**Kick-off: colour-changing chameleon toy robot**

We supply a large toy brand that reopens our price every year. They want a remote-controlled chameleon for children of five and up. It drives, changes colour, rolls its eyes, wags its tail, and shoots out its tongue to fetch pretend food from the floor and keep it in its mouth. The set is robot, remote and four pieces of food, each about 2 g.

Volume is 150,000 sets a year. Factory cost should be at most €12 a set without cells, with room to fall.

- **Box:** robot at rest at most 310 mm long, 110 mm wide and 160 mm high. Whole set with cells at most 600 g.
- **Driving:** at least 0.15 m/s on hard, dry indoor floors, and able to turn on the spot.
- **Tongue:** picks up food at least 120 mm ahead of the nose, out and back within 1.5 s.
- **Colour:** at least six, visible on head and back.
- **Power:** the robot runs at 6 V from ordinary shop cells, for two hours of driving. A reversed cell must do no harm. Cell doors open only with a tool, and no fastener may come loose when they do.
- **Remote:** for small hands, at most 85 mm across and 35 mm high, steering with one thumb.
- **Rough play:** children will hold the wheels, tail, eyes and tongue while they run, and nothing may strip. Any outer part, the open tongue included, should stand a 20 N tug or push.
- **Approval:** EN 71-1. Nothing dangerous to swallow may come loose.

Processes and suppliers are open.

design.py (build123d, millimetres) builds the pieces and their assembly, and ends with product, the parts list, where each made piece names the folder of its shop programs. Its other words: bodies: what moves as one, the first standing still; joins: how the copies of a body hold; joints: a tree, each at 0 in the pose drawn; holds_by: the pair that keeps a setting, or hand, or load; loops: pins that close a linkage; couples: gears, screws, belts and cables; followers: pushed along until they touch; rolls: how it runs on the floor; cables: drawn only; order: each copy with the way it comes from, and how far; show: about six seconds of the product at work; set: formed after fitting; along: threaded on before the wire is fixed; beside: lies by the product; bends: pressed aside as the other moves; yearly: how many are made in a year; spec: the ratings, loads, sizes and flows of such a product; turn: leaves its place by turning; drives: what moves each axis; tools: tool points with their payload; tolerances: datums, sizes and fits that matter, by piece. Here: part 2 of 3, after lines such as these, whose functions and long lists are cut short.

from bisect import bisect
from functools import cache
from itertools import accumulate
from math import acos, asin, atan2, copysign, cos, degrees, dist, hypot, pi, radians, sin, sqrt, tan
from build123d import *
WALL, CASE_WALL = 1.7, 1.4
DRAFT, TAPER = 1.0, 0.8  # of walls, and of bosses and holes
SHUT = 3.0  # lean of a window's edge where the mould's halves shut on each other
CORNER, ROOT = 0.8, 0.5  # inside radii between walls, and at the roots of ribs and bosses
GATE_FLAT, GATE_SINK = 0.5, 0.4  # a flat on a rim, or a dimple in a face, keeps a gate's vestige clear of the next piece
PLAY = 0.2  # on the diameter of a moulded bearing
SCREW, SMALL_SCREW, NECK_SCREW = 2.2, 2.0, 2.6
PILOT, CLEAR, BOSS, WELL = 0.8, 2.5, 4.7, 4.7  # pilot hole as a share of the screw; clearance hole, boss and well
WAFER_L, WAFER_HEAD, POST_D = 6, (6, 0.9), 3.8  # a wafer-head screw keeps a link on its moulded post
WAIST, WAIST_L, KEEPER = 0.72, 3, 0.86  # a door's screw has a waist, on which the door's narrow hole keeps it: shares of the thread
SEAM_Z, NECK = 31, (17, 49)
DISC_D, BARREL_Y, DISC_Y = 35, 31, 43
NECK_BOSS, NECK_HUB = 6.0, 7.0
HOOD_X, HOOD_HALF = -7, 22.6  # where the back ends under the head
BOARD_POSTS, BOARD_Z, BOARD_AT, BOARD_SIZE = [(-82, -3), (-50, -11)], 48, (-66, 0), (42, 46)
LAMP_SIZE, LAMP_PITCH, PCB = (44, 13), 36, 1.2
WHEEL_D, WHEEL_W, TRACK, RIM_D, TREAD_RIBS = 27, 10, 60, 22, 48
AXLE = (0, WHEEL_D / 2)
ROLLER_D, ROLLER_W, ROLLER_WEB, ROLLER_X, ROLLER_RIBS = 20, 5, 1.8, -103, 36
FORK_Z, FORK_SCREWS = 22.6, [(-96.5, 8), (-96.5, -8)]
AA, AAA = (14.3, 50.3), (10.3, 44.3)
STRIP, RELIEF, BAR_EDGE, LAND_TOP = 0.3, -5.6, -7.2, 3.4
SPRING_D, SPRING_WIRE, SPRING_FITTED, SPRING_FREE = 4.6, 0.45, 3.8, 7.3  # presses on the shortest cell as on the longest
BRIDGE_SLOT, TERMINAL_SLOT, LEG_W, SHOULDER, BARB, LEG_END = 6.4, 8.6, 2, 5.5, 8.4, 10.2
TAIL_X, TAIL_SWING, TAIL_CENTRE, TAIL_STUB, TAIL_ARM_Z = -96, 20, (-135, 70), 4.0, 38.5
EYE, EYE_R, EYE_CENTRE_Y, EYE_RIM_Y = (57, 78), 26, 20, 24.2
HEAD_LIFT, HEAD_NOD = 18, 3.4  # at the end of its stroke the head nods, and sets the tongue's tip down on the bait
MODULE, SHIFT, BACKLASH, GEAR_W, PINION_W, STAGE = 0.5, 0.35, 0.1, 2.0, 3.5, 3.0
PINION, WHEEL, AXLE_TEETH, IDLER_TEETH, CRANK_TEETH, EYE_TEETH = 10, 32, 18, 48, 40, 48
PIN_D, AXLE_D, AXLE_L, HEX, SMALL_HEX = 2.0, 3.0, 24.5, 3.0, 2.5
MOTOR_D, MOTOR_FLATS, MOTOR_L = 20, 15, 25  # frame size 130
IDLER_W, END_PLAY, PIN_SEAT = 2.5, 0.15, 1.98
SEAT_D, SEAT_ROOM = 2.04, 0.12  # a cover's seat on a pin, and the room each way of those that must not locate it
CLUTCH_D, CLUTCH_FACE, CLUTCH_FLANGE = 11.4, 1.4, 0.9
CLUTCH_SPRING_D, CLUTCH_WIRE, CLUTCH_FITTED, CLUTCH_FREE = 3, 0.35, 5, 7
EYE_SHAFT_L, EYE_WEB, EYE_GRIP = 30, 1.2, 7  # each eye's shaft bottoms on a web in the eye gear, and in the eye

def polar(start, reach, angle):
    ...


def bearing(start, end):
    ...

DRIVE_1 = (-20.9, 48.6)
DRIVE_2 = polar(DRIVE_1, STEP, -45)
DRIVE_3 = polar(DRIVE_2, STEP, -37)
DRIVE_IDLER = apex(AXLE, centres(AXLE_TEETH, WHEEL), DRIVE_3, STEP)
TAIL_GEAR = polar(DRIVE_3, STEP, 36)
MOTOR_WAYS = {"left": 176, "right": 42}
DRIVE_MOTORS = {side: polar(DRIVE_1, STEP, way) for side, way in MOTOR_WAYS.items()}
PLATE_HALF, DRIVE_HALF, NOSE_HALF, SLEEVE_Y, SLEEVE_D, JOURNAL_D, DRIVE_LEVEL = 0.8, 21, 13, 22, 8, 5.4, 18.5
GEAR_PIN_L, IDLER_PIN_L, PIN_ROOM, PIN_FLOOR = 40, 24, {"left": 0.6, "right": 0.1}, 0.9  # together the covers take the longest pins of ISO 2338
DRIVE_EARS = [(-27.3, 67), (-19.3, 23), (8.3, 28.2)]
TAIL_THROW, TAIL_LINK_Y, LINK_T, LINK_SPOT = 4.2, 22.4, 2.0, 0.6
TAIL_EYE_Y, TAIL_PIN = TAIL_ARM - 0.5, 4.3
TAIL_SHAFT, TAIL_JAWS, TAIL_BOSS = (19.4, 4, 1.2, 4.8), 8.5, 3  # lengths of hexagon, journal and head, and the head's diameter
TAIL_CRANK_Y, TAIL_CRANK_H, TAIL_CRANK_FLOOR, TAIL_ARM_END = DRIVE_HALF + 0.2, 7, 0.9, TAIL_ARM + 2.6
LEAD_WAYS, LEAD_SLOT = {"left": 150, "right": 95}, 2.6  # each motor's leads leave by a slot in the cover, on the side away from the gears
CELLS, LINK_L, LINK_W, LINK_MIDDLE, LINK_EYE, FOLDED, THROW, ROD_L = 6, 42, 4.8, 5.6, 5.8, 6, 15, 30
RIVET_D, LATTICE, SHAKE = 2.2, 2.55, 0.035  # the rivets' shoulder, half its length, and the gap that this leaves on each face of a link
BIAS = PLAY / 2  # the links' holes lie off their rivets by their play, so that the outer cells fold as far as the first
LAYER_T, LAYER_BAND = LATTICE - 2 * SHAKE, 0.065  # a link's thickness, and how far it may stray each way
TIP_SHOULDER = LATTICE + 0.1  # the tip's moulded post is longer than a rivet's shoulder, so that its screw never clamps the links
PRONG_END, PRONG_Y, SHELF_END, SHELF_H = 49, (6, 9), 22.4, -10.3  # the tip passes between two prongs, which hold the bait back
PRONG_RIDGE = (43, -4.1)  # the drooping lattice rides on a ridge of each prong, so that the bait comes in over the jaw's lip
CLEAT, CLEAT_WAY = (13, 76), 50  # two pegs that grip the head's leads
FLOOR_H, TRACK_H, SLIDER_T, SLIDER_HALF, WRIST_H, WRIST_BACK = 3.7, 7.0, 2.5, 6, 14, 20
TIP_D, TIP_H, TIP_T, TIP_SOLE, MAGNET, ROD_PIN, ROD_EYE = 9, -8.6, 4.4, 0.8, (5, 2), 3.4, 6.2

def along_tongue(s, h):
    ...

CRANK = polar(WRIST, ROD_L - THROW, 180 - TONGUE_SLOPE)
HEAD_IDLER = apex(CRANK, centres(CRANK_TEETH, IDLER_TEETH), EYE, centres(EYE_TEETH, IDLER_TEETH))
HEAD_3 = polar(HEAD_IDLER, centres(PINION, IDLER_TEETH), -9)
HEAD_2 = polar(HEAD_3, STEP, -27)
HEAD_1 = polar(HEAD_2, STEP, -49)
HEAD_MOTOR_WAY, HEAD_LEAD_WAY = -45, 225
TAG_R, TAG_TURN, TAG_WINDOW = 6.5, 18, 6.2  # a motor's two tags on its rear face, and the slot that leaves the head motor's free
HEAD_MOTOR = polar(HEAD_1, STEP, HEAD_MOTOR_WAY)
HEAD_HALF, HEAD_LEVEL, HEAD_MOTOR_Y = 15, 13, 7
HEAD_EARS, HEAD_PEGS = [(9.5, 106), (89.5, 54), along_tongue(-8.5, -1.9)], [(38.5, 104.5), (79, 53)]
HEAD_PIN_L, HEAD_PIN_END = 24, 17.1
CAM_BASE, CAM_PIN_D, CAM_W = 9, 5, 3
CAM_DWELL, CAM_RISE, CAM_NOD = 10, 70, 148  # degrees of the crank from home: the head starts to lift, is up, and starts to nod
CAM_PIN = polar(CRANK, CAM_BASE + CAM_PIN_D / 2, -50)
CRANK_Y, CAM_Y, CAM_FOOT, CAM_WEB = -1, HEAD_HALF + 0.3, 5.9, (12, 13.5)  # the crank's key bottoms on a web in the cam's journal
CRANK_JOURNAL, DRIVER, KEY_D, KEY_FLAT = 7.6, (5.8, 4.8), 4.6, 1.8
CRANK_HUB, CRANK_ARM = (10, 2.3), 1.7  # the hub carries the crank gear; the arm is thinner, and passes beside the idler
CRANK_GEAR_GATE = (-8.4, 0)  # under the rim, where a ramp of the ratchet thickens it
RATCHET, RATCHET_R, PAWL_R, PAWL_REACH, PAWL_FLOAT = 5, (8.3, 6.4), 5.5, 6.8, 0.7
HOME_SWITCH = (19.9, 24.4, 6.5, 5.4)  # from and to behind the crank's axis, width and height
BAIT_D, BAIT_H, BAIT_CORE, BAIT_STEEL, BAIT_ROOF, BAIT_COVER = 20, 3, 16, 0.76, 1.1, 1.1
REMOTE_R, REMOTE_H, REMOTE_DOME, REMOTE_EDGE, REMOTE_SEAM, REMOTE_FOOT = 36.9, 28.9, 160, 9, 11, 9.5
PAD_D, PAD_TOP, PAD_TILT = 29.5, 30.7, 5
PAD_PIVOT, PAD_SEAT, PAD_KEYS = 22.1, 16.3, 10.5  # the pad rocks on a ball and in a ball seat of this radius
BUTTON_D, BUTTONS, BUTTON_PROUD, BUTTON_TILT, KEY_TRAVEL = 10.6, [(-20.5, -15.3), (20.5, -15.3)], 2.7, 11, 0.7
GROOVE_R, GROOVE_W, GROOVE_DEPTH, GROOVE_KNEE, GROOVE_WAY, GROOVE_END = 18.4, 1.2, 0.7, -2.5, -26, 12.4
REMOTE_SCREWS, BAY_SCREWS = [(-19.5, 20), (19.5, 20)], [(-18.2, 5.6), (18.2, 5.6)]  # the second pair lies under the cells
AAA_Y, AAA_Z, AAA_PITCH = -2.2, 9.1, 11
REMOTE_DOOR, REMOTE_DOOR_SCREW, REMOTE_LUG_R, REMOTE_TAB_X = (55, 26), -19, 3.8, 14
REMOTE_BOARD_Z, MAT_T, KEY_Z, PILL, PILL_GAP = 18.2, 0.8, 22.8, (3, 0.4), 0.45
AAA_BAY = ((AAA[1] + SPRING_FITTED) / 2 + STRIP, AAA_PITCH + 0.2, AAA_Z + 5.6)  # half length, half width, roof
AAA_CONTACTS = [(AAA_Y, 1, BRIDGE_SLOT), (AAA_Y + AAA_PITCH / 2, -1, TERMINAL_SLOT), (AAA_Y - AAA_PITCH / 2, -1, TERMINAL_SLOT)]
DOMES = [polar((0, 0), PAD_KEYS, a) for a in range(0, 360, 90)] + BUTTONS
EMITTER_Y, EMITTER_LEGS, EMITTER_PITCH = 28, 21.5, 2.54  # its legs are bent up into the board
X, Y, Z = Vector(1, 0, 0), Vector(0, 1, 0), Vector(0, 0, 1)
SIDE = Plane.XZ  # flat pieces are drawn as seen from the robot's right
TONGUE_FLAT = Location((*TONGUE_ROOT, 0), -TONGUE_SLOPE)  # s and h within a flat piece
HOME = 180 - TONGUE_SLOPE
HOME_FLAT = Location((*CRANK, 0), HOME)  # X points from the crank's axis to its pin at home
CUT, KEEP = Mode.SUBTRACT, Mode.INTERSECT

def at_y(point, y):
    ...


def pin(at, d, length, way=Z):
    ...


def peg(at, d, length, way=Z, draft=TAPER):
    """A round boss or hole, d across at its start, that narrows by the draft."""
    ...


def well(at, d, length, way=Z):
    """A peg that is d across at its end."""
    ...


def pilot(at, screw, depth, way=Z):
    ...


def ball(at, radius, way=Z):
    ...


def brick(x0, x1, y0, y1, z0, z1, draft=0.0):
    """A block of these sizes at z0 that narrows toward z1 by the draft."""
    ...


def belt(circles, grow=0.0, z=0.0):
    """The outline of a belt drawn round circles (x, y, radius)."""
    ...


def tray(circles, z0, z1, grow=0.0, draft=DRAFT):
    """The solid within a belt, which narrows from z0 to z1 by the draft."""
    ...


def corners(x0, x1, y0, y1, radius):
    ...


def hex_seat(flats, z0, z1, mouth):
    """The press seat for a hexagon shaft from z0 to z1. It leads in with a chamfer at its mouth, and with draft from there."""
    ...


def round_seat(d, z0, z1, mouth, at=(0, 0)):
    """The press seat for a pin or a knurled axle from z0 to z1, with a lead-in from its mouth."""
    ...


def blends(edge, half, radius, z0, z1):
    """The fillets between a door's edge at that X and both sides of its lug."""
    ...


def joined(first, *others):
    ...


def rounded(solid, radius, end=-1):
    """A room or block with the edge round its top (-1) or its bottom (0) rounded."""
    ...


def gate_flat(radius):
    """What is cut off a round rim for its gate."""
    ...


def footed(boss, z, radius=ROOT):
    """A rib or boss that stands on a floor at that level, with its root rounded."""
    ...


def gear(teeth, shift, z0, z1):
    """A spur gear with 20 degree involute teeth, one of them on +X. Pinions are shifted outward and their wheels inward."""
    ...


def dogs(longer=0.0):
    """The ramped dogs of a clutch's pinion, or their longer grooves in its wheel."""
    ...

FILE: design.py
def make_clutch_wheel():
    with BuildPart() as wheel:
        add(gear(WHEEL, -SHIFT, 0, GEAR_W))
        add([pin((0, 0, CLUTCH_FACE), CLUTCH_D + 0.6, GEAR_W), pin((0, 0, 0), PIN_D + PLAY, GEAR_W)], mode=CUT)
        add(dogs(0.3), mode=CUT)
    return wheel.part


def make_clutch_pinion():
    with BuildPart() as pinion:
        add([pin((0, 0, CLUTCH_FACE), CLUTCH_D, CLUTCH_FLANGE), gear(PINION, SHIFT, CLUTCH_FACE + CLUTCH_FLANGE, GEAR_W + PINION_W), *dogs()])
        add([pin((0, 0, 0), PIN_D + PLAY, GEAR_W + PINION_W), gate_flat(CLUTCH_D / 2)], mode=CUT)
    return pinion.part


def coil(outer, wire, length):
    with BuildPart() as spring:
        with BuildSketch():
            Circle(outer / 2)
            Circle(outer / 2 - wire, mode=CUT)
        extrude(amount=length)
    return spring.part


def make_clutch_spring():
    return coil(CLUTCH_SPRING_D, CLUTCH_WIRE, CLUTCH_FITTED)


def idler(teeth, length):
    with BuildPart() as wheel:
        add([gear(teeth, -SHIFT, 0, IDLER_W), peg((0, 0, IDLER_W), 4.8, length - IDLER_W)])
        add(pin((0, 0, 0), PIN_D + PLAY, length), mode=CUT)
    return wheel.part


DRIVE_IDLER_FACES, HEAD_IDLER_FACES = (9.75, 5), (7, 1.75)  # outer and inner


def make_drive_idler():
    return idler(WHEEL, DRIVE_IDLER_FACES[0] - DRIVE_IDLER_FACES[1])


def make_head_idler():
    return idler(IDLER_TEETH, HEAD_IDLER_FACES[0] - HEAD_IDLER_FACES[1])


def make_axle_gear():
    reach = SLEEVE_Y - (DRIVE_LEVEL - 2 * STAGE - GEAR_W)
    with BuildPart() as axle:
        add([gear(AXLE_TEETH, SHIFT, 0, PINION_W), peg((0, 0, 0), JOURNAL_D + 0.05, reach, -Z, 0.5), peg((0, 0, PINION_W), 3, 4, draft=0.5)])
        add(round_seat(AXLE_D - 0.05, 2, -4, -reach), mode=CUT)
    return axle.part


def make_slip_gear():
    """The ends of its two jaws grip two flats of the shaft, and jump its corners when the tail is held."""
    flat = SMALL_HEX / 2 - 0.02
    with BuildPart() as wheel:
        add([gear(WHEEL, -SHIFT, 0, GEAR_W), peg((0, 0, GEAR_W), 4.8, TAIL_JAWS - GEAR_W)])
        add([well((0, 0, 0), AXLE_D, TAIL_JAWS - 2), pin((0, 0, 0), AXLE_D - 0.04, TAIL_JAWS) & brick(-2, 2, -flat, flat, 0, TAIL_JAWS)], mode=CUT)
        add(brick(-5, 5, -0.5, 0.5, 0, TAIL_JAWS, -0.5), mode=CUT)
    return wheel.part


def make_eye_gear():
    with BuildPart() as wheel:
        add([gear(EYE_TEETH, SHIFT, 0, GEAR_W), peg((0, 0, GEAR_W), 7, 3), peg((0, 0, 0), 7, 7, -Z)])
        add([pin((0, 0, -10), JOURNAL_D, 18)])
        add([hex_seat(HEX, s * EYE_WEB - GEAR_W, s * (EYE_WEB + 3) - GEAR_W, end) for s, end in ((1, 8), (-1, -10))], mode=CUT)
    return wheel.part


def make_crank_gear():
    """It turns on the crank's hub; the ratchet in its face takes the pawl along one way only."""
    pitch, (deep, crest) = 360 / RATCHET, RATCHET_R
    notches = [[polar((0, 0), r, pitch * (k + part)) for r, part in ((deep, 0), ((deep + crest) / 2, 0.5), (crest, 1), (deep, 1))] for k in range(RATCHET)]
    with BuildPart() as wheel:
        add(gear(CRANK_TEETH, SHIFT, 0, 4.2))
        with BuildSketch(Plane.XY.offset(1.2)):
            with BuildLine():
                for notch in notches:
                    ThreePointArc(notch[:3])
                    Line(notch[2:])
            make_face()
        extrude(amount=3, mode=CUT)
        add([pin((0, 0, 0), CRANK_JOURNAL + PLAY, 2), peg((*CRANK_GEAR_GATE, 0), 1.8, GATE_SINK, draft=15)], mode=CUT)
    return wheel.part


def make_pawl_wheel():
    """A stiff pawl that floats across the crank's driver: a ramp that pushes one tooth in sets the other before a face, and nothing bends."""
    with BuildPart() as pawl:
        with BuildSketch():
            Circle(PAWL_R)
            with PolarLocations(0, 2):
                Polygon((4, 0), (PAWL_REACH, 0), (PAWL_REACH - 0.35, 1), (4, 3.5), align=None)
            RectangleRounded(DRIVER[0] + 2 * PAWL_FLOAT + PLAY, DRIVER[1] + PLAY, 0.3, mode=CUT)
        extrude(amount=2.6)
        add(gate_flat(PAWL_R), mode=CUT)
    return pawl.part


def hex_point(flats):
    """Radius and height at both ends of the lead-in cone on a hexagon shaft."""
    return [(flats / 2 - 0.2, 0), (flats / sqrt(3) + 0.01, 0.7)]


def hex_shaft(flats, length, both_ends=False):
    point = hex_point(flats)
    top = [(r, length - z) for r, z in point[::-1]] if both_ends else [(point[-1][0], length)]
    with BuildPart() as shaft:
        with BuildSketch():
            RegularPolygon(flats / sqrt(3), 6)
        extrude(amount=length)
        add(turned([(0, 0), *point, *top, (0, length)]), mode=KEEP)
    return shaft.part


def make_axle():
    with BuildPart() as axle:  # knurled all along
        Cylinder(AXLE_D / 2, AXLE_L, align=(Align.CENTER, Align.CENTER, Align.MIN))
        chamfer(axle.edges().filter_by(GeomType.CIRCLE), 0.3)
    return axle.part


def make_tail_shaft():
    flats, journal, head, head_d = TAIL_SHAFT
    with BuildPart() as shaft:  # knurled under the crank
        add([hex_shaft(SMALL_HEX, flats), pin((0, 0, flats), AXLE_D, journal), pin((0, 0, flats + journal), head_d, head)])
    return shaft.part


def make_eye_shaft():
    return hex_shaft(HEX, EYE_SHAFT_L, both_ends=True)


# ---------------------------------------------------------------- drive gearbox, drawn flat
GEAR_ROOM, MOTOR_ROOM = 8.7, 10.5
DRIVE_ROOMS = [([(*m, MOTOR_ROOM) for m in DRIVE_MOTORS.values()] + [(*TAIL_GEAR, GEAR_ROOM), (*DRIVE_2, GEAR_ROOM)], DRIVE_HALF),
               ([(*g, GEAR_ROOM + 0.05) for g in (DRIVE_2, TAIL_GEAR, DRIVE_3)], DRIVE_HALF),
               ([(*AXLE, 5.4), (*DRIVE_IDLER, GEAR_ROOM), (*DRIVE_3, GEAR_ROOM - 0.3)], NOSE_HALF)]
NECK_ARM, CAM_ARM = [(TAIL_GEAR[0] + 2, TAIL_GEAR[1] + 3, 6), (*NECK, 5.2)], [(*NECK, 5.3), (*CAM_PIN, 6), (-1.5, 58, 2)]


def gear_pins(spots, level, idler_at, idler_faces):
    """The pins of a train, each with the ends of the bosses outside and inside its gear. The third's are the seats of its clutch."""
    rooms = ((END_PLAY, END_PLAY), (END_PLAY, END_PLAY), (CLUTCH_FITTED, 0))
    stages = [(g, level - k * STAGE + outside, level - k * STAGE - GEAR_W - PINION_W - inside) for k, (g, (outside, inside)) in enumerate(zip(spots, rooms))]
    return stages + [(idler_at, idler_faces[0] + END_PLAY, idler_faces[1] - END_PLAY)]


def pin_boss(at, floor, end, beside_wheel=None):
    """A boss on a cover's floor, relieved where it passes a wheel's teeth."""
    boss = footed(peg((*at, floor + 0.2), 4.2, floor + 0.2 - end, -Z), floor, min(ROOT, (floor - end) / 2))
    return boss - peg((*beside_wheel, floor + 0.5), 2 * GEAR_ROOM + 0.1, floor, -Z, -TAPER) if beside_wheel else boss


DRIVE_PINS = gear_pins((DRIVE_1, DRIVE_2, DRIVE_3), DRIVE_LEVEL, DRIVE_IDLER, DRIVE_IDLER_FACES)


def case_form(rooms, z0, wall=0.0):
    """The corner round its floor has a radius of half the wall inside, and one wall more outside."""
    return joined(*(rounded(tray(circles, z0 - wall, depth - wall, CASE_WALL + 0.2 - wall, TAPER), 1.5 * CASE_WALL - wall) for circles, depth in rooms))


def pin_seats(pins):
    """The blind seats for the free ends of a train's pins: centre, mouth and bottom of each. The last pin's is close and locates the cover;
    the first's is a slot that points at it, and the two between have room, so that all four go in however the two mouldings shrink."""
    (first, *_), (last, *_) = pins[0], pins[-1]
    slot = [(*polar(first, s * SEAT_ROOM, bearing(first, last)), SEAT_D / 2) for s in (1, -1)]
    outlines = [slot, *([(*g, SEAT_D / 2 + SEAT_ROOM)] for g, _, _ in pins[1:-1]), [(*last, SEAT_D / 2)]]
    return [tray(outline, bottom, mouth, draft=-TAPER) for outline, (_, mouth, bottom) in zip(outlines, pins)]


def motor_room(centre, way, z0, z1, grow=0.0, draft=0.0):
    """The can of a 130 motor, with a flat toward the gear that it drives."""
    flats = brick(-MOTOR_FLATS / 2 - grow, MOTOR_FLATS / 2 + grow, -15, 15, z0, z1, draft)
    return Location((*centre, 0), way) * (tray([(0, 0, MOTOR_D / 2)], z0, z1, grow, draft) & flats)


def motor_stops(centre, way, floor, face):
    """Two stepped ribs that hold the end of a motor."""
    ribs = [footed(brick(-0.8, 0.8, s * 6.4, s * 11.6, floor + 0.5, face - 3, 0.6), floor) - brick(-2, 2, 0, s * (MOTOR_D / 2 + 0.05), face + 0.05, face - 4) for s in (1, -1)]
    return [Location((*centre, 0), way) * rib for rib in ribs]


def motor_cheeks(centre, way, z0, z1):
    return [Location((*centre, 0), way) * brick(s * (MOTOR_FLATS / 2 + 0.03), s * (MOTOR_FLATS / 2 + 1.7), -2.2, 2.2, z0, z1, 0.6) for s in (1, -1)]


def ears(spots, middle, z0, z1):
    return [tray([(*p, 2.5), (*polar(p, 4, bearing(p, middle)), 3)], z0, z1, draft=0) for p in spots]


def screw_ears(spots, middle, z0, side):
    """Lugs for the screws that close a gearbox: heads on the right, bosses on the left."""
    lugs = ears(spots, middle, z0, z0 + 1.6) + [well((*p, z0), BOSS - 0.3, 7.6) for p in spots if side > 0]
    return joined(*lugs).cut(*(pilot((*p, z0), SCREW, 8) if side > 0 else pin((*p, z0), CLEAR, 8) for p in spots))


def make_gearbox_plate():
    with BuildPart() as plate:
        add([tray(circles, -PLATE_HALF, PLATE_HALF, CASE_WALL + 0.2, 0) for circles, _ in DRIVE_ROOMS] + ears(DRIVE_EARS, DRIVE_2, -PLATE_HALF, PLATE_HALF))
        for s in (1, -1):
            add([well((*g, 0), 4.2, inner, Z * s) for g, _, inner in DRIVE_PINS])
            add(peg((*AXLE, 0), 6, DRIVE_LEVEL - 2 * STAGE - GEAR_W - PINION_W - 0.15, Z * s))
            for side, motor in DRIVE_MOTORS.items():
                add(motor_cheeks(motor, MOTOR_WAYS[side], 0, s * 5))
        add(peg((*TAIL_GEAR, 0), 6, TAIL_BOSS, -Z))
        add([motor_room(motor, MOTOR_WAYS[side], -1, 1, 0.03) for side, motor in DRIVE_MOTORS.items()], mode=CUT)
        add([round_seat(PIN_SEAT, 0, s * 2.5, s * 14, g) for g, _, _ in DRIVE_PINS for s in (1, -1)], mode=CUT)
        add([pin((*p, -1), CLEAR, 2) for p in DRIVE_EARS], mode=CUT)
        add([*(peg((*AXLE, 0), 3, 8, Z * s, -TAPER) for s in (1, -1)), pin((*TAIL_GEAR, 1), AXLE_D + PLAY, 5, -Z)], mode=CUT)
    return plate.part


def lead_slot(name):
    """Open to the cover's rim, so that a motor goes in with its leads and plug on."""
    return Location((*DRIVE_MOTORS[name], 0), LEAD_WAYS[name]) * brick(MOTOR_ROOM - 0.3, MOTOR_ROOM + 4, -LEAD_SLOT / 2, LEAD_SLOT / 2, MOTOR_L / 2 + 2.8, 0, -SHUT)


def under_arm(arm):
    """The room under an arm of a gearbox cover, which a riser of the core fills."""
    return tray(arm, DRIVE_HALF - CASE_WALL, 0, draft=-SHUT)


def gearbox_cover(side):
    floor = DRIVE_HALF - CASE_WALL
    own, other = ("left", "right")[::side]
    arms = ((NECK_ARM, DRIVE_HALF), (CAM_ARM, HOOD_HALF - 0.4))[:1 + (side > 0)]
    pin_ends = [length / 2 + PIN_ROOM[own] for length in (*[GEAR_PIN_L] * 3, IDLER_PIN_L)]
    with BuildPart() as cover:
        add(case_form(DRIVE_ROOMS, PLATE_HALF))
        add(screw_ears(DRIVE_EARS, DRIVE_2, PLATE_HALF, side))
        for arm, outer in arms:
            add(tray(arm, floor, outer, draft=0))
            add(tray(DRIVE_ROOMS[0][0], PLATE_HALF, floor, CASE_WALL + 0.3, -TAPER) & under_arm(arm))
        add(case_form(DRIVE_ROOMS, PLATE_HALF, CASE_WALL), mode=CUT)
        add([pin_boss(g, floor, outer, DRIVE_1 if g == DRIVE_2 else None) for g, outer, _ in DRIVE_PINS[:3]])
        add(pin_boss(DRIVE_IDLER, NOSE_HALF - CASE_WALL, DRIVE_PINS[3][1], DRIVE_3))
        if side > 0:
            add([peg((*g, end + PIN_FLOOR), 3.4, 1, -Z, -TAPER) for (g, _, _), end in zip(DRIVE_PINS, pin_ends)])
        start = DRIVE_LEVEL - 2 * STAGE - GEAR_W + 0.15
        sleeve = peg((*AXLE, start), SLEEVE_D + 0.2, SLEEVE_Y - start)
        add([sleeve, footed(sleeve, NOSE_HALF), footed(well((*NECK, floor), NECK_BOSS, BARREL_Y + 0.2 - floor), arms[-1][1], CORNER)])
        within = case_form(DRIVE_ROOMS, PLATE_HALF, CASE_WALL / 2)
        add([rib & within for name, motor in DRIVE_MOTORS.items() for rib in motor_stops(motor, MOTOR_WAYS[name], floor, MOTOR_L / 2)])
        add([pin((*DRIVE_MOTORS[own], floor - 1), 3, 3), lead_slot(other)], mode=CUT)
        add(pin_seats([(g, outer, end) for (g, outer, _), end in zip(DRIVE_PINS, pin_ends)]), mode=CUT)
        add([well((*AXLE, start), JOURNAL_D + 0.02, 12), pilot((*NECK, BARREL_Y + 0.2), NECK_SCREW, 10.5, -Z)], mode=CUT)
        if side > 0:  # the pin that the head's cam climbs
            add(footed(well((*CAM_PIN, floor + 0.1), CAM_PIN_D - 0.08, floor - HEAD_HALF - 0.5, -Z), floor, CORNER))
            add(peg((*CAM_PIN, HOOD_HALF), 2, 5.5, -Z), mode=CUT)
            mirror(about=Plane.XY, mode=Mode.REPLACE)
        else:
            add(pin((*TAIL_GEAR, floor - 1), 2 * TAIL_THROW + 4 + PLAY, 3), mode=CUT)
    return cover.part


def make_gearbox_left():
    return gearbox_cover(1)


def make_gearbox_right():
    return gearbox_cover(-1)


TAIL_POST = TAIL_LINK_Y + LINK_T / 2 - LINK_SPOT + PLAY - TAIL_CRANK_Y


def make_tail_crank():
    with BuildPart() as crank:
        Cylinder(TAIL_THROW + 2, 2, align=(Align.CENTER, Align.CENTER, Align.MIN))
        add([tray([(0, 0, 2.5), (TAIL_THROW, 0, POST_D / 2)], 2, TAIL_CRANK_H), pin((TAIL_THROW, 0, 0), POST_D, TAIL_POST, -Z)])
        add([hex_seat(SMALL_HEX, TAIL_CRANK_FLOOR, TAIL_CRANK_H - 0.4, TAIL_CRANK_H), pilot((TAIL_THROW, 0, -TAIL_POST), SMALL_SCREW, WAFER_L + 1)], mode=CUT)
    return crank.part


TAIL_CRANK_PIN = polar(TAIL_GEAR, TAIL_THROW, 90)


def tail_link_plan(inward, outward):
    """A slab along the link, which is cranked toward the middle of the body."""
    bends = [(40, TAIL_LINK_Y), (-46, TAIL_LINK_Y), (-78, TAIL_EYE_Y), (-130, TAIL_EYE_Y)]
    outline = [(x, 0, z - inward) for x, z in bends] + [(x, 0, z + outward) for x, z in bends[::-1]]
    return Solid.extrude(Face(Wire.make_polygon(outline)), Y * 80)


def make_tail_link():
    eye = (TAIL_X, TAIL_ARM_Z)
    with BuildPart() as link:
        add([tray([(*TAIL_CRANK_PIN, 1.9), (*eye, 1.9)], 0, 30, draft=0), pin((*TAIL_CRANK_PIN, 0), POST_D + 3.4, 30), pin((*eye, 0), TAIL_PIN + 4, 30)])
        add(tail_link_plan(LINK_T / 2, LINK_T / 2), mode=KEEP)
        add([pin((*TAIL_CRANK_PIN, 0), POST_D + PLAY, 30), pin((*TAIL_CRANK_PIN, TAIL_LINK_Y + LINK_T / 2 - LINK_SPOT), POST_D + 3.8, 2)], mode=CUT)
        add([peg((*eye, TAIL_EYE_Y), TAIL_PIN + 0.3, 2, Z * s, -23) for s in (1, -1)], mode=CUT)  # waisted, so that the arm can swing in it
    return link.part


# ---------------------------------------------------------------- wheels
def ribbed(diameter, ribs, depth, z):
    quarters = ((0, -0.3), (0, 0.3), (depth, 0.38), (depth, 0.62))
    return Wire.make_polygon([(*polar((0, 0), diameter / 2 - down, (k + part) * 360 / ribs - 90), z) for k in range(ribs) for down, part in quarters])


def tread(diameter, ribs, depth, width):
    return Solid.make_loft([ribbed(diameter - abs(z) * 0.03, ribs, depth, z) for z in (-width / 2, 0, width / 2)], ruled=True)


def make_tyre():
    with BuildPart() as tyre:
        add(tread(WHEEL_D, TREAD_RIBS, 0.6, WHEEL_W))
        add([peg((0, 0, 0), RIM_D - 1, WHEEL_W, Z * s, -DRAFT) for s in (1, -1)], mode=CUT)
    return tyre.part


def make_wheel_hub():
    half, inner = WHEEL_W / 2 - 0.3, SLEEVE_Y + 0.3 - TRACK / 2
    with BuildPart() as hub:
        add(peg((0, 0, -half), RIM_D + 0.2, 2 * half))
        add(peg((0, 0, -half), RIM_D - 2.8, 2 * half - 1.5), mode=CUT)
        add(peg((0, 0, half - 1), 6.2, half - 1 - inner, -Z))
        add([Rot(0, 0, a) * brick(2.5, RIM_D / 2 - 1, -0.55, 0.55, half - 1, 1 - half, 0.5) for a in range(0, 360, 60)])
        add(round_seat(AXLE_D - 0.05, half - 1.5, -1.5, inner), mode=CUT)
    return hub.part


def make_rear_wheel():
    with BuildPart() as roller:
        add(tread(ROLLER_D, ROLLER_RIBS, 0.4, ROLLER_W))
        add([peg((0, 0, s * ROLLER_WEB / 2), ROLLER_D - 4.6, 2, Z * s, -2) for s in (1, -1)], mode=CUT)
        add([peg((0, 0, 0), 5.2, ROLLER_W / 2 + 0.3, Z * s) for s in (1, -1)])
        add(pin((0, 0, -4), RIVET_D + PLAY, 8), mode=CUT)
    return roller.part


def make_fork():
    axle, gap = (ROLLER_X, ROLLER_D / 2), ROLLER_W / 2 + 0.4
    with BuildPart() as fork:
        add(tray([(x, y, 2.7) for x, y in FORK_SCREWS] + [(ROLLER_X - 0.5, s * 3.4, 2.5) for s in (1, -1)], FORK_Z, FORK_Z - 1.6))
        cheek = SIDE * tray([(*axle, 3), (ROLLER_X - 2.4, FORK_Z + 1, 1), (ROLLER_X + 7.5, FORK_Z + 1, 1)], -10, 10, draft=0)
        add([cheek & brick(-115, -90, s * (gap - 0.1), s * (gap + 2.2), FORK_Z, 5, 0.6) for s in (1, -1)])
        add([peg((x, y, FORK_Z - 1), BOSS, 6.6, -Z) for x, y in FORK_SCREWS])
        add([pilot((x, y, FORK_Z), SCREW, 8, -Z) for x, y in FORK_SCREWS] + [pin(at_y(axle, -10), RIVET_D + 0.1, 20, Y)], mode=CUT)
    return fork.part


def make_switch_slider():
    with BuildPart() as slider:
        add([brick(-7, 7, -3.1, 3.1, 0, 1.2), tray(corners(-3, 3, -2, 2, 0.6), 1.2, 6.2)])
        add(brick(-1, 1, -1, 1, 0, 4.2), mode=CUT)
    return slider.part

# ---------------------------------------------------------------- head gearbox and tongue but for the lattice
HEAD_ROOMS = [([(*HEAD_IDLER, 12.6), *((*g, GEAR_ROOM) for g in (HEAD_3, HEAD_2, HEAD_1)), (*HEAD_MOTOR, MOTOR_ROOM), (*CRANK, 8),
                *((*along_tongue(s, FLOOR_H + CASE_WALL + 2.2), 2) for s in (-6, FOLDED + 2 * THROW + 4))], HEAD_HALF), ([(*CRANK, THROW + 3.8), (*along_tongue(-9.5, 6), 2.4)], HEAD_HALF)]
HEAD_PINS = gear_pins((HEAD_1, HEAD_2, HEAD_3), HEAD_LEVEL, HEAD_IDLER, HEAD_IDLER_FACES)
HEAD_PIN_ROOM = HEAD_PIN_L - HEAD_PIN_END + 0.8  # in the right half, for the longest pin of ISO 2338
MOTOR_BACK = MOTOR_L - HEAD_MOTOR_Y


def head_case_form(side, wall=0.0):
    form = case_form(HEAD_ROOMS, 0, wall)
    return form if side > 0 else joined(form, motor_room(HEAD_MOTOR, HEAD_MOTOR_WAY, 10, MOTOR_BACK + CASE_WALL + 0.05 - wall, CASE_WALL + 0.2 - wall, DRAFT))


def prong():
    return [(*along_tongue(s, h), 1.25) for s, h in ((SHELF_END - 1, SHELF_H), PRONG_RIDGE, (PRONG_END, SHELF_H + 1.8), (PRONG_END, SHELF_H - 3.4))]


def slider_slot():
    return TONGUE_FLAT * brick(FOLDED - 2.6, FOLDED + 2 * THROW + 2.6, 1, TRACK_H, -1, 2.35)


def switch_seat():
    """The home switch's pocket outside the wall, with notches for its lever and its leads: all open to the rim."""
    near, far, wide, high = HOME_SWITCH
    rooms = [brick(near - 0.1, far + 0.1, -wide / 2 - 0.1, wide / 2 + 0.1, -1, high, 0.6), brick(near - 2.7, far + 2.7, -1.4, 1.4, -1, 4, SHUT)]
    return HOME_FLAT * joined(*rooms)


def head_case(side):
    floor, back, front = HEAD_HALF - CASE_WALL, FOLDED - WRIST_BACK - 3, FOLDED + 2 * THROW + 5
    top = TRACK_H + SLIDER_T
    rib = lambda s0, s1, h0, h1, z=4.6: TONGUE_FLAT * brick(s0, s1, h0, h1, floor + 0.5, z, 0.5)
    within = head_case_form(side, CASE_WALL / 2)
    with BuildPart() as case:
        add(head_case_form(side))
        add(screw_ears(HEAD_EARS[:2], EYE, 0, side))
        add(screw_ears(HEAD_EARS[2:], along_tongue(-16, 8), 0, side))
        add(TONGUE_FLAT * brick(-3.2, 0, LATTICE, FLOOR_H + 1, 0, 2.6))
        # a shelf under the lattice carries the prong
        root, heel, end = ((*along_tongue(s, h), 1.45) for s, h in ((-14.5, 0.5), (-13, SHELF_H), (SHELF_END, SHELF_H)))
        add([tray([root, heel], 0, PRONG_Y[1], draft=TAPER), tray([heel, end], 0, PRONG_Y[1], draft=TAPER), tray(prong(), *PRONG_Y, draft=0)])
        add([peg((*p, floor), 3.1, CASE_WALL + 4) for p in HEAD_PEGS])
        if side < 0:
            near, far, wide, high = HOME_SWITCH
            add(HOME_FLAT * brick(near - 1.5, far + CASE_WALL, -wide / 2 - CASE_WALL, wide / 2 + CASE_WALL, 0, high + CASE_WALL, 0.6))
        add(head_case_form(side, CASE_WALL), mode=CUT)
        # the slider's track
        rails = [rib(back, front + 1, FLOOR_H + 1, TRACK_H + 0.05), rib(back, front + 2, top - 0.05, top + 1.4)]
        add(footed(joined(*rails, *(rib(s - 0.6, s + 0.6, TRACK_H - 1, top + 1) for s in range(back + 4, front, 10))), floor) & within)
        if side > 0:
            add([pin_boss(g, floor, outer, HEAD_1 if g == HEAD_2 else None) for g, outer, _ in HEAD_PINS])
            add([peg((*g, HEAD_HALF - 0.1), 4.4, HEAD_PIN_END + 1.2 - HEAD_HALF) for g, _, _ in HEAD_PINS])
            add([footed(peg((*CRANK, floor + 0.5), 10, floor - 5.5, -Z), floor), footed(peg((*EYE, floor + 0.5), 8.5, floor - 6.65, -Z), floor)])
            add([stop & within for stop in motor_stops(HEAD_MOTOR, HEAD_MOTOR_WAY, floor, HEAD_MOTOR_Y)])
            add([round_seat(PIN_SEAT, HEAD_PIN_END, floor, outer, g) for g, outer, _ in HEAD_PINS], mode=CUT)
            add([peg((*CRANK, HEAD_HALF), 7.35, 10, -Z), pin((*HEAD_MOTOR, floor), 4.6, 2)], mode=CUT)  # the motor's hole clears its pinion's gate
        else:
            add([footed(well((*g, floor + 0.5), 4.2, floor + 0.5 + inner, -Z), floor) for g, _, inner in HEAD_PINS])
            add(footed(peg((*EYE, floor + 0.5), 8.5, floor - 4.65, -Z), floor))
            add([peg((*polar(CLEAT, 2.15, CLEAT_WAY + s * 90), floor + 0.5), 2.6, 6.5) for s in (1, -1)])
            add(motor_cheeks(HEAD_MOTOR, HEAD_MOTOR_WAY, floor + 0.5, 1))
            # ribs that keep the rod on its pins
            add(footed(peg((*CRANK, floor + 0.5), 2 * THROW + 1.8, floor - 4.1, -Z, DRAFT) - peg((*CRANK, 4), 2 * THROW - 1.2, floor, draft=DRAFT), floor))
            add(footed(rib(back + 2, FOLDED + 2 * THROW - WRIST_BACK + 1, WRIST_H - 0.7, WRIST_H + 0.7), floor))
            add(pin_seats([(g, -inner, HEAD_PIN_ROOM) for g, _, inner in HEAD_PINS]), mode=CUT)
            add([peg((*g, HEAD_HALF), 2.4, HEAD_HALF - HEAD_PIN_ROOM - 1.2, -Z) for g, _, _ in HEAD_PINS], mode=CUT)
            window = tray([(*polar(HEAD_MOTOR, reach, HEAD_LEAD_WAY), TAG_WINDOW / 2) for reach in (0, TAG_R)], MOTOR_BACK, MOTOR_BACK + 3, draft=0)
            add([pin((*HEAD_MOTOR, MOTOR_BACK), 10.3, 3), window, switch_seat()], mode=CUT)
        add(peg((*EYE, 4), JOURNAL_D + PLAY - 0.05, 12, draft=-TAPER), mode=CUT)
        add([slider_slot(), TONGUE_FLAT * brick(back - 0.1, front, TRACK_H - 0.12, top + 0.12, 0, SLIDER_HALF + 0.15, 0.5)], mode=CUT)
        add(TONGUE_FLAT * pin((0, 0, 0), RIVET_D + 0.05, 6, Y), mode=CUT)
        if side > 0:
            mirror(about=Plane.XY, mode=Mode.REPLACE)
    return case.part


def make_head_gearbox_left():
    return head_case(1)


def make_head_gearbox_right():
    return head_case(-1)


def crank_key(foot, length, play=0.0):
    """The crank's end has one flat, so that the cam goes on in one position only."""
    return peg((0, 0, foot), KEY_D + play, length, draft=0.5) & brick(-KEY_D, KEY_FLAT + play / 2, -KEY_D, KEY_D, foot, foot + length, 0.5)


def make_crank():
    foot, end = CAM_FOOT - CRANK_Y, CAM_WEB[0] - CRANK_Y
    with BuildPart() as crank:
        add(tray([(0, 0, CRANK_HUB[0] / 2), (THROW, 0, 3.2)], 0, CRANK_ARM, draft=0))
        add([pin((0, 0, 0), *CRANK_HUB), pin((0, 0, CRANK_HUB[1]), CRANK_JOURNAL, 1.7), pin((THROW, 0, 0), ROD_PIN, 3.4, -Z)])
        with BuildSketch(Plane.XY.offset(4)):
            RectangleRounded(*DRIVER, 0.4)
        extrude(amount=foot - 4.1)
        add(crank_key(foot - 0.1, end - foot + 0.1))
        add([pilot((0, 0, end), SCREW, 7.6, -Z), peg((0, 0, 0), 3.4, 3.8)], mode=CUT)
    return crank.part


def head_lift(turn):
    """How far the head stands open when the crank has turned so far from home."""
    ease = lambda start, end: (1 - cos(pi * min(max((abs(turn) - start) / (end - start), 0), 1))) / 2
    return HEAD_LIFT * ease(CAM_DWELL, CAM_RISE) - HEAD_NOD * ease(CAM_NOD, 180)


def cam_pitch(turn):
    """Where the fixed pin's centre then lies on the cam."""
    pin_in_head = polar(NECK, dist(NECK, CAM_PIN), bearing(NECK, CAM_PIN) - head_lift(turn))
    return polar((0, 0), dist(CRANK, pin_in_head), HOME - bearing(CRANK, pin_in_head) - turn)


def make_cam():
    flank = [polar(cam_pitch(t), CAM_PIN_D / 2, bearing(cam_pitch(t - 0.01), cam_pitch(t + 0.01)) - 90) for t in range(-180, 180, 4)]
    foot, web, seat = (y - CAM_Y for y in (CAM_FOOT, *CAM_WEB))
    with BuildPart() as cam:
        with BuildSketch():
            with BuildLine():
                Spline(flank, periodic=True)
            make_face()
        extrude(amount=CAM_W, dir=Z)
        add(peg((0, 0, 0), 7.05, -foot, -Z, 0.5))
        add([crank_key(foot, web - foot, 0.06), peg((0, 0, foot), KEY_D + 0.5, 0.8, draft=45)], mode=CUT)
        add([well((0, 0, CAM_W), WELL - 0.1, CAM_W - seat, -Z), pin((0, 0, web), CLEAR, seat - web)], mode=CUT)
    return cam.part


def make_rod():
    with BuildPart() as rod:
        with BuildSketch():
            with Locations((0, 0), (ROD_L, 0)):
                Circle(ROD_EYE / 2)
            with Locations((ROD_L / 2, 0)):
                Rectangle(ROD_L, 3.6)
            with Locations((0, 0), (ROD_L, 0)):
                Circle((ROD_PIN + PLAY) / 2, mode=CUT)
        extrude(amount=2.9)
    return rod.part


def make_slider():
    with BuildPart() as slider:
        add([brick(-WRIST_BACK - 3, 3, TRACK_H - 0.02, TRACK_H + SLIDER_T + 0.02, 0, s * SLIDER_HALF, 0.5) for s in (1, -1)])
        add(pin((0, LATTICE, 0), 4.4, TRACK_H - LATTICE + 0.1, Y))
        add(tray([(-WRIST_BACK, WRIST_H, 2.9), (-WRIST_BACK - 1.5, TRACK_H + 1.5, 1), (-WRIST_BACK + 6, TRACK_H + 1.5, 1)], -1.3, 1.3, draft=0))
        add(pin((-WRIST_BACK, WRIST_H, 1.3), ROD_PIN, 3.1))
        add(pin((0, 0, 0), RIVET_D + 0.05, 12, Y), mode=CUT)
    return slider.part


def lattice_link(length, holes, widest, marks):
    """holes: place and pivot; widest: place and width at the hole that bears most. +X points forward; dimples tell the front end."""
    with BuildPart() as link:
        with BuildSketch():
            add(Face(belt([(x, 0, LINK_W / 2) for x in (-length / 2, length / 2) if abs(x - widest[0]) > 1] + [(widest[0], 0, widest[1] / 2)])))
            for x, pivot in holes:
                with Locations((x, 0)):
                    Circle((pivot + PLAY) / 2, mode=CUT)
        extrude(amount=LAYER_T)
        add([peg((length / 2 - 5 - 2.5 * k, 0, LATTICE), 1.4, 0.4, -Z, 20) for k in range(marks)], mode=CUT)
    return link.part


LINK_HOLES = {"Tongue link": [(x, RIVET_D) for x in (BIAS - LINK_L / 2, -BIAS, LINK_L / 2 + BIAS)],
              "Tongue root link": [(s * (LINK_L / 4 + BIAS), RIVET_D) for s in (1, -1)],
              "Tongue end link": [(BIAS - LINK_L / 4, RIVET_D), (LINK_L / 4 - BIAS, POST_D)]}


def make_tongue_link():
    return lattice_link(LINK_L, LINK_HOLES["Tongue link"], (0, LINK_MIDDLE), 1)


def make_tongue_root_link():
    return lattice_link(LINK_L / 2, LINK_HOLES["Tongue root link"], (-LINK_L / 4, LINK_MIDDLE), 2)


def make_tongue_end_link():
    return lattice_link(LINK_L / 2, LINK_HOLES["Tongue end link"], (LINK_L / 4 - BIAS, LINK_EYE), 0)


def make_tongue_tip():
    """It is moulded round the magnet, which is magnetised afterwards; two pins hold it in the mould, and leave the window and the pilot hole."""
    with BuildPart() as tip:
        add(peg((0, 0, TIP_H + TIP_T), TIP_D, TIP_T, -Z))
        fillet(tip.edges().group_by(Axis.Z)[0], 2)
        add([pin((0, 0, TIP_H + TIP_T), 5, -TIP_SHOULDER - TIP_H - TIP_T), peg((0, 0, -TIP_SHOULDER), POST_D, TIP_SHOULDER + LATTICE, draft=0.5)])
        add([Pos(0, 0, TIP_H + TIP_SOLE) * make_magnet(), pin((0, 0, TIP_H), 2, TIP_SOLE), pilot((0, 0, LATTICE), SMALL_SCREW, LATTICE - TIP_H - TIP_SOLE - 1, -Z)], mode=CUT)
    return tip.part


def make_bait():
    with BuildPart() as bait:
        Cylinder(BAIT_D / 2, BAIT_H, align=(Align.CENTER, Align.CENTER, Align.MIN))
        fillet(bait.edges().sort_by(Axis.Z)[-1], 1)
        add(pin((0, 0, 0), BAIT_CORE + 0.15, BAIT_H - BAIT_ROOF), mode=CUT)
    return bait.part


def make_bait_cover():
    with BuildPart() as cover:
        Cylinder((BAIT_CORE + 0.05) / 2, BAIT_COVER, align=(Align.CENTER, Align.CENTER, Align.MIN))
        add(gate_flat(BAIT_CORE / 2), mode=CUT)
    return cover.part


def make_bait_core():
    with BuildPart() as core:
        Cylinder(BAIT_CORE / 2, BAIT_STEEL, align=(Align.CENTER, Align.CENTER, Align.MIN))
    return core.part


# ---------------------------------------------------------------- cell contacts and boards
BRIDGE, TERMINAL = (BRIDGE_SLOT, (-7.5, 7.5), 6), (TERMINAL_SLOT, (0,), 4)  # slot, and places and width of the lands


def barbed_leg(slot):
    """One of the two legs that spring through a slot in the bay's roof."""
    edge = slot / 2 + 0.5
    return [(edge, RELIEF), (edge, SHOULDER), (edge - 0.6, SHOULDER), (edge - 0.6, BARB), (edge - 0.1, BARB), (edge - 0.1, BARB + 0.3), (edge - 0.7, LEG_END), (edge - LEG_W, LEG_END), (edge - LEG_W, RELIEF)]


def contact(slot, lands, wide):
    half = max(barbed_leg(slot)[0][0], lands[-1] + wide / 2)
    with BuildPart() as strip:
        with BuildSketch():
            Polygon(*barbed_leg(slot), align=None)
            mirror(about=Plane.YZ)
            with Locations((0, BAR_EDGE)):
                Rectangle(2 * half, RELIEF - BAR_EDGE, align=(Align.CENTER, Align.MIN))
            with Locations([(x, RELIEF) for x in lands]):
                Rectangle(wide, LAND_TOP - RELIEF, align=(Align.CENTER, Align.MIN))
        extrude(amount=STRIP, dir=Z)
    return strip.part


def make_cell_spring():
    return coil(SPRING_D, SPRING_WIRE, SPRING_FITTED)


def make_bridge_contact():
    return contact(*BRIDGE)


def make_terminal_contact():
    return contact(*TERMINAL)


MAIN_HOLES = [(x - BOARD_AT[0], y - BOARD_AT[1]) for x, y in BOARD_POSTS]
LAMP_HOLES = [(s * LAMP_PITCH / 2, 0) for s in (1, -1)]


def board(size, holes):
    with BuildPart() as bare:
        with BuildSketch():
            RectangleRounded(*size, 2)
            with Locations(holes):
                Circle(CLEAR / 2, mode=CUT)
        extrude(amount=PCB)
    return bare.part


def make_main_board():
    return board(BOARD_SIZE, MAIN_HOLES)


def make_lamp_board():
    return board(LAMP_SIZE, LAMP_HOLES)


# ---------------------------------------------------------------- remote
REMOTE_WALL, BAY_WALL, DOOR_T = 1.8, 1.6, 1.6
REMOTE_SEAT = REMOTE_BOARD_Z - BAY_WALL  # where the shell screws' heads bear
MAT_Z = REMOTE_BOARD_Z + PCB


@cache
def puck(wall=0.0):
    rim = REMOTE_R - wall
    with BuildPart() as form:
        with BuildSketch(SIDE) as profile:
            Polygon((0, wall), (rim - (REMOTE_SEAM - wall) * tan(radians(5)), wall), (rim, REMOTE_SEAM), (rim - 25 * tan(radians(2)), REMOTE_SEAM + 25), (0, REMOTE_SEAM + 25), align=None)
            with Locations((0, REMOTE_H - REMOTE_DOME)):
                Circle(REMOTE_DOME - wall, mode=KEEP)
            outer = profile.vertices().filter_by(lambda v: v.X > 20).sort_by(Axis.Y)
            fillet(outer[-1], REMOTE_EDGE - wall)
            fillet(profile.vertices().filter_by(lambda v: v.X > 20).sort_by(Axis.Y)[0], REMOTE_FOOT - wall)
        revolve()
    return form.part


def emitter_window():
    return pin((0, REMOTE_R - 4.5, REMOTE_SEAM), 5.2, 6, Y)


def button_frame(spot):
    return Location((*spot, 0), bearing((0, 0), spot))


def remote_groove():
    knee = polar((0, 0), GROOVE_R, GROOVE_KNEE)
    with BuildPart() as groove:
        with BuildSketch(Plane.XY.offset(GROOVE_END)):
            with BuildLine():
                Line(polar(knee, 24, GROOVE_WAY), knee)
                ThreePointArc(knee, (0, GROOVE_R), (-knee[0], knee[1]))
                Line((-knee[0], knee[1]), polar((-knee[0], knee[1]), 24, 180 - GROOVE_WAY))
                offset(amount=GROOVE_W / 2, kind=Kind.INTERSECTION)
            make_face()
        extrude(amount=20, dir=Z)
        add(puck(GROOVE_DEPTH), mode=CUT)
    return groove.part


def make_remote_top():
    with BuildPart() as fittings:
        add([peg((x, y, MAT_Z), 4.1, 10, draft=-DRAFT) for x, y in REMOTE_SCREWS + BAY_SCREWS])
        add([peg((*spot, MAT_Z + MAT_T), BUTTON_D + 2.9, 9, draft=-DRAFT) for spot in BUTTONS])
        add(peg((0, 0, KEY_Z), 2 * PAD_SEAT + 2, 7, draft=-DRAFT))
        add(puck(REMOTE_WALL / 2), mode=KEEP)
    with BuildPart() as top:
        add(puck())
        split(bisect_by=Plane.XY.offset(REMOTE_SEAM))
        add(puck(REMOTE_WALL), mode=CUT)
        add(fittings.part)
        add([pin((0, 0, 20), PAD_D + 1.2, 12), ball((0, 0, PAD_PIVOT), PAD_SEAT), emitter_window()], mode=CUT)
        add([Rot(0, 0, a) * brick(PAD_D / 2 + 0.65, PAD_SEAT + 0.5, -0.6, 0.6, KEY_Z, 27.2) for a in (45, 135)])  # keys
        for spot in BUTTONS:
            add([peg((*spot, MAT_Z), BUTTON_D + 0.65, 12), button_frame(spot) * brick(-1.2, 1.2, -7.5, 7.5, MAT_Z, KEY_Z + 1.05, 0.6)], mode=CUT)
        add([pilot((x, y, MAT_Z), SMALL_SCREW, 5.8) for x, y in REMOTE_SCREWS + BAY_SCREWS], mode=CUT)
        add(remote_groove(), mode=CUT)
    return top.part


def remote_door_outline(z0, z1, grow):
    half, wide = REMOTE_DOOR[0] / 2, REMOTE_DOOR[1] / 2
    return tray(corners(-half, half, AAA_Y - wide, AAA_Y + wide, 2), z0, z1, grow)


def remote_door_lug(z0, z1, grow):
    return tray([(0, REMOTE_DOOR_SCREW, REMOTE_LUG_R), (0, AAA_Y - AAA_BAY[1] - 2.2, REMOTE_LUG_R)], z0, z1, grow)


def remote_door_blends(z0, z1, grow):
    return [Rot(0, 0, -90) * blend for blend in blends(REMOTE_DOOR[1] / 2 - AAA_Y + grow, REMOTE_LUG_R + grow, 3 - grow, z0, z1)]


def remote_pockets(grow=0.0):
    length, width, roof = AAA_BAY
    bay = brick(-length - grow - 0.16, length + grow + 0.16, AAA_Y - width - grow, AAA_Y + width + grow, 0, roof + grow, 0.55)
    bay = bay.fillet(CORNER, bay.edges().filter_by_position(Axis.Z, 1, roof + grow + 1))
    wells = [peg((x, y, -1), 4.6 + 1.6 * grow, REMOTE_SEAT + 1 + grow) for x, y in REMOTE_SCREWS] + [peg((x, y, roof - 1), 4.3 + 1.6 * grow, REMOTE_SEAT - roof + 1 + grow) for x, y in BAY_SCREWS]
    return [bay, remote_door_outline(-1, DOOR_T + 0.05 + grow, 0.2 + grow), remote_door_lug(-1, 3.4 + grow, 0.25 + grow), *wells]


def remote_tab_ways():
    """For each of the door's tabs, a notch from below and a window from above that meet."""
    edge = AAA_Y + REMOTE_DOOR[1] / 2
    below = [brick(s * REMOTE_TAB_X - 3, s * REMOTE_TAB_X + 3, edge - 2.2, edge + 0.2, 0, 4.2, 0.6) for s in (1, -1)]
    above = [brick(s * REMOTE_TAB_X - 3, s * REMOTE_TAB_X + 3, edge - 0.05, edge + 2.8, 6, REMOTE_WALL, 0.6) for s in (1, -1)]
    return below, above


def make_remote_bottom():
    length, width, roof = AAA_BAY
    with BuildPart() as fittings:
        bay, *pockets = remote_pockets(BAY_WALL)
        add([bay, footed(bay, DOOR_T + 0.05 + BAY_WALL, CORNER), *pockets])
        add(peg((0, REMOTE_DOOR_SCREW, 4.5), 4.2, 7.5))
        add([brick(s * (length - 3), s * (length + 1.3), AAA_Y - width - 0.4, AAA_Y + width + 0.4, roof + 1, AAA_Z + BARB - 0.1) for s in (1, -1)])
        add([brick(-4.2, 4.2, y, y + 1.3, 0, REMOTE_SEAM, 0.6) for y in (EMITTER_Y - 1.35, EMITTER_Y + 1.05)])  # the emitter's cradle
        add(puck(REMOTE_WALL / 2), mode=KEEP)
    with BuildPart() as bottom:
        add(puck())
        split(bisect_by=Plane.XY.offset(REMOTE_SEAM), keep=Keep.BOTTOM)
        add(puck(REMOTE_WALL), mode=CUT)
        add(fittings.part)
        # lugs that centre the top shell, and the pad's pivot
        add([Rot(0, 0, a) * brick(REMOTE_R - REMOTE_WALL - 2.2, REMOTE_R - REMOTE_WALL + 0.4, -0.6, 0.6, 3, REMOTE_SEAM + 2, 0.6) & joined(puck(REMOTE_WALL + 0.1), puck(0.9) & brick(-40, 40, -40, 40, 0, REMOTE_SEAM - 0.5))
             for a in range(0, 360, 60)])
        add([peg((0, 0, PAD_PIVOT), 3, PAD_PIVOT - roof - 1, -Z, -TAPER), ball((0, 0, PAD_PIVOT), 1.5)])
        add(remote_pockets() + remote_door_blends(-1, DOOR_T + 0.05, 0.22), mode=CUT)
        add(footed(brick(-12, 12, AAA_Y - 0.5, AAA_Y + 0.5, roof + 0.5, AAA_Z + 2.4, 0.6), roof))
        add([*sum(remote_tab_ways(), []), emitter_window(), pin((0, EMITTER_Y + 1, REMOTE_SEAM), 5.05, 3, Y), brick(-1.7, 1.7, EMITTER_Y - 2, EMITTER_Y, REMOTE_SEAM + 1, REMOTE_SEAM - 0.6)], mode=CUT)
        add([brick(s * length, s * (length - 1.1), y - slot / 2, y + slot / 2, roof - 1, roof + 4) for y, s, slot in AAA_CONTACTS], mode=CUT)
        add([pin((x, y, REMOTE_SEAT - 1), SMALL_SCREW + 0.3, 4) for x, y in REMOTE_SCREWS + BAY_SCREWS] + [pilot((0, REMOTE_DOOR_SCREW, 3), SMALL_SCREW, 7.8)], mode=CUT)
    return bottom.part


def make_remote_door():
    edge = AAA_Y + REMOTE_DOOR[1] / 2
    with BuildPart() as door:
        add([remote_door_outline(0, DOOR_T, 0), remote_door_lug(0, 3.4, 0), *remote_door_blends(0, DOOR_T, 0)])
        add(puck(), mode=KEEP)
        add(brick(-5, 5, REMOTE_DOOR_SCREW - REMOTE_LUG_R + GATE_FLAT, -REMOTE_R, -0.1, 4, -DRAFT), mode=CUT)
        for s in (1, -1):
            x = s * REMOTE_TAB_X
            add([brick(x - 2.5, x + 2.5, edge - 1.6, edge - 0.1, 1, 3), brick(x - 2.5, x + 2.5, edge - 1, edge + 1.6, REMOTE_WALL + 0.05, 3)])
            add(brick(s * 7 - 0.55, s * 7 + 0.55, AAA_Y - 9, AAA_Y + 9, 1, AAA_Z - AAA[0] / 2 - 0.15, 0.6))
        add([pin((0, REMOTE_DOOR_SCREW, 0), 4.4, 1.9), pin((0, REMOTE_DOOR_SCREW, 0), KEEPER * SMALL_SCREW, 4)], mode=CUT)
    return door.part


def make_direction_pad():
    foot = KEY_Z
    with BuildPart() as pad:
        add(peg((0, 0, foot), PAD_D + 0.15, PAD_TOP - foot))
        fillet(pad.edges().group_by(Axis.Z)[-1], 1)
        add(ball((0, 0, PAD_PIVOT), PAD_SEAT - 0.1) & brick(-20, 20, -20, 20, foot, foot + 3.6))  # skirt and inside
        fillet(pad.edges(Select.NEW).group_by(Axis.Z)[-1], ROOT)
        add([Rot(0, 0, a) * brick(PAD_D / 2 + 0.15, PAD_D, -1.3, 1.3, foot, foot + 4, 0.6) for a in (45, 135)], mode=CUT)
        add(rounded(peg((0, 0, foot), PAD_D - 2.8, PAD_TOP - foot - 1.7), CORNER), mode=CUT)
        add([peg((*spot, PAD_TOP - 1), 2.8, PAD_TOP - 1 - KEY_Z, -Z) for spot in DOMES[:4]] + [peg((0, 0, PAD_TOP - 1), 3.8, PAD_TOP - 1 - KEY_Z, -Z)])
        fillet(pad.edges(Select.NEW), ROOT)
        add(ball((0, 0, PAD_PIVOT), 1.56), mode=CUT)
    return pad.part


BUTTON_TOP = REMOTE_H - REMOTE_DOME + sqrt(REMOTE_DOME ** 2 - hypot(*BUTTONS[0]) ** 2) + BUTTON_PROUD


def button_form(wall=0.0):
    with BuildPart() as form:
        add(peg((0, 0, KEY_Z - wall), BUTTON_D + 0.1 - 2 * wall, 12))
        split(bisect_by=Plane((0, 0, BUTTON_TOP - wall), z_dir=(sin(radians(BUTTON_TILT)), 0, cos(radians(BUTTON_TILT)))), keep=Keep.BOTTOM)
        if not wall:
            fillet(form.faces().sort_by(Axis.Z)[-1].edges(), 1)
    return form.part


def make_button():
    with BuildPart() as button:
        add([button_form(), brick(-1, 1, -6.5, 6.5, KEY_Z, KEY_Z + 1)])  # ears and inside
        add(button_form(1.3), mode=CUT)
        add(peg((0, 0, KEY_Z), 2.4, BUTTON_TOP - KEY_Z - 0.8, draft=-TAPER))
    return button.part


PILL_Z = MAT_Z + PILL_GAP


def mat_dome(spot, wall):
    """A key's dome on the mat (0), or the hollow under it (1)."""
    outside = [(0, MAT_Z), (4.3, MAT_Z), (4.3, MAT_Z + MAT_T), (2.4, KEY_Z - 1), (2.3, KEY_Z), (0, KEY_Z)]
    inside = [(0, MAT_Z - 1), (3.6, MAT_Z - 1), (3.6, MAT_Z + 0.6), (2.1, KEY_Z - 1.5), (PILL[0] / 2, KEY_Z - 1.5), (PILL[0] / 2, PILL_Z + PILL[1]), (0, PILL_Z + PILL[1])]
    return Pos(*spot) * Solid.revolve(Face(Wire.make_polygon([(r, 0, z) for r, z in (inside if wall else outside)])), 360, Axis.Z)


def make_key_mat():
    with BuildPart() as mat:
        add(tray([(0, 0, PAD_KEYS + 5.3)] + [(*spot, 6.6) for spot in BUTTONS], MAT_Z, MAT_Z + MAT_T, draft=0))
        add([mat_dome(spot, 0) for spot in DOMES])
        add([mat_dome(spot, 1) for spot in DOMES] + [pin((0, 0, MAT_Z), 3.2, 2)], mode=CUT)
    return mat.part


def make_contact_pill():
    with BuildPart() as pill:
        Cylinder(PILL[0] / 2, PILL[1], align=(Align.CENTER, Align.CENTER, Align.MIN))
    return pill.part


REMOTE_BOARD_EDGE = [(-22.9, 24.5), (-22.9, -13.2), (-26, -13.2), (-26, -21.5), (26, -21.5), (26, -13.2), (22.9, -13.2), (22.9, 24.5)]
REMOTE_HOLES = [(*p, SMALL_SCREW + 0.2) for p in REMOTE_SCREWS + BAY_SCREWS] + [(0, 0, 3.4)]


def make_remote_board():
    with BuildPart() as bare:
        with BuildSketch() as outline:
            Polygon(*REMOTE_BOARD_EDGE, align=None)
            fillet(outline.vertices(), 1)
            for x, y, d in REMOTE_HOLES:
                with Locations((x, y)):
                    Circle(d / 2, mode=CUT)
        extrude(amount=PCB, dir=Z)
    return bare.part


# ---------------------------------------------------------------- bought parts
def turned(profile):
    with BuildPart() as part:
        with BuildSketch(SIDE):
            Polygon(*profile, align=None)
        revolve()
    return part.part


def tapping_screw(d, length, waisted=False):
    head, high, waist = 0.95 * d, 0.83 * d, WAIST * d / 2
    shank = [(d / 2, -WAIST_L), (waist, -WAIST_L), (waist, 0)] if waisted else [(d / 2, 0)]
    with BuildPart() as screw:
        add(turned([(0, -length), (0.1 * d, -length), (d / 2, 0.8 * d - length), *shank, (head, 0), (head, 0.58 * high), (0.64 * d, high), (0, high)]))
        add([Rot(0, 0, a) * brick(-0.5 * d, 0.5 * d, -0.11 * d, 0.11 * d, high, 0.4 * high) for a in (0, 90)], mode=CUT)
    return screw.part


def make_wafer_screw():
    r, (head, high) = SMALL_SCREW / 2, WAFER_HEAD
    with BuildPart() as screw:
        add(turned([(0, -WAFER_L), (0.6 * r, -WAFER_L), (r, 0.8 - WAFER_L), (r, 0), (head / 2, 0), (head / 2, high / 2), (head / 3, high), (0, high)]))
        add([Rot(0, 0, a) * brick(-r, r, -0.2, 0.2, high, 0.3) for a in (0, 90)], mode=CUT)
    return screw.part


def rivet(grip):
    """A shoulder rivet. Its hollow tail is rolled over a steel washer against the shoulder, so that no plastic is squeezed; the washer is drawn as part of it"""
    tail = [(0, 0.8), (0.5, 0.8), (0.5, -0.5), (0.9, -0.7), (1.3, -0.55), (1.3, -0.3), (2, -0.3), (2, 0), (RIVET_D / 2, 0)]
    return turned([(r, z - grip) for r, z in tail] + [(RIVET_D / 2, 0), (1.9, 0), (1.9, 0.3), (1.3, 0.6), (0, 0.6)])


def dowel(length):
    return turned([(0, 0), (0.8, 0), (PIN_D / 2, 0.2), (PIN_D / 2, length - 0.2), (0.8, length), (0, length)])


def cell(d, length):
    return turned([(0, 0), (d / 2 - 0.4, 0), (d / 2, 0.5), (d / 2, length - 1.7), (d / 2 - 0.4, length - 1.2), (0.18 * d, length - 1.2), (0.18 * d, length), (0, length)])


def make_magnet():
    r, high = MAGNET[0] / 2, MAGNET[1]
    return turned([(0, 0), (r - 0.15, 0), (r, 0.2), (r, high - 0.2), (r - 0.15, high), (0, high)])


def make_motor():
    with BuildPart() as can:
        add([motor_room((0, 0), 0, -MOTOR_L, 0), pin((0, 0, -MOTOR_L - 2), 10, 2), pin((0, 0, 0), 6, 1.6)])
        add(pin((0, 0, -MOTOR_L), PIN_D + 0.06, MOTOR_L + 2), mode=CUT)
    return can.part
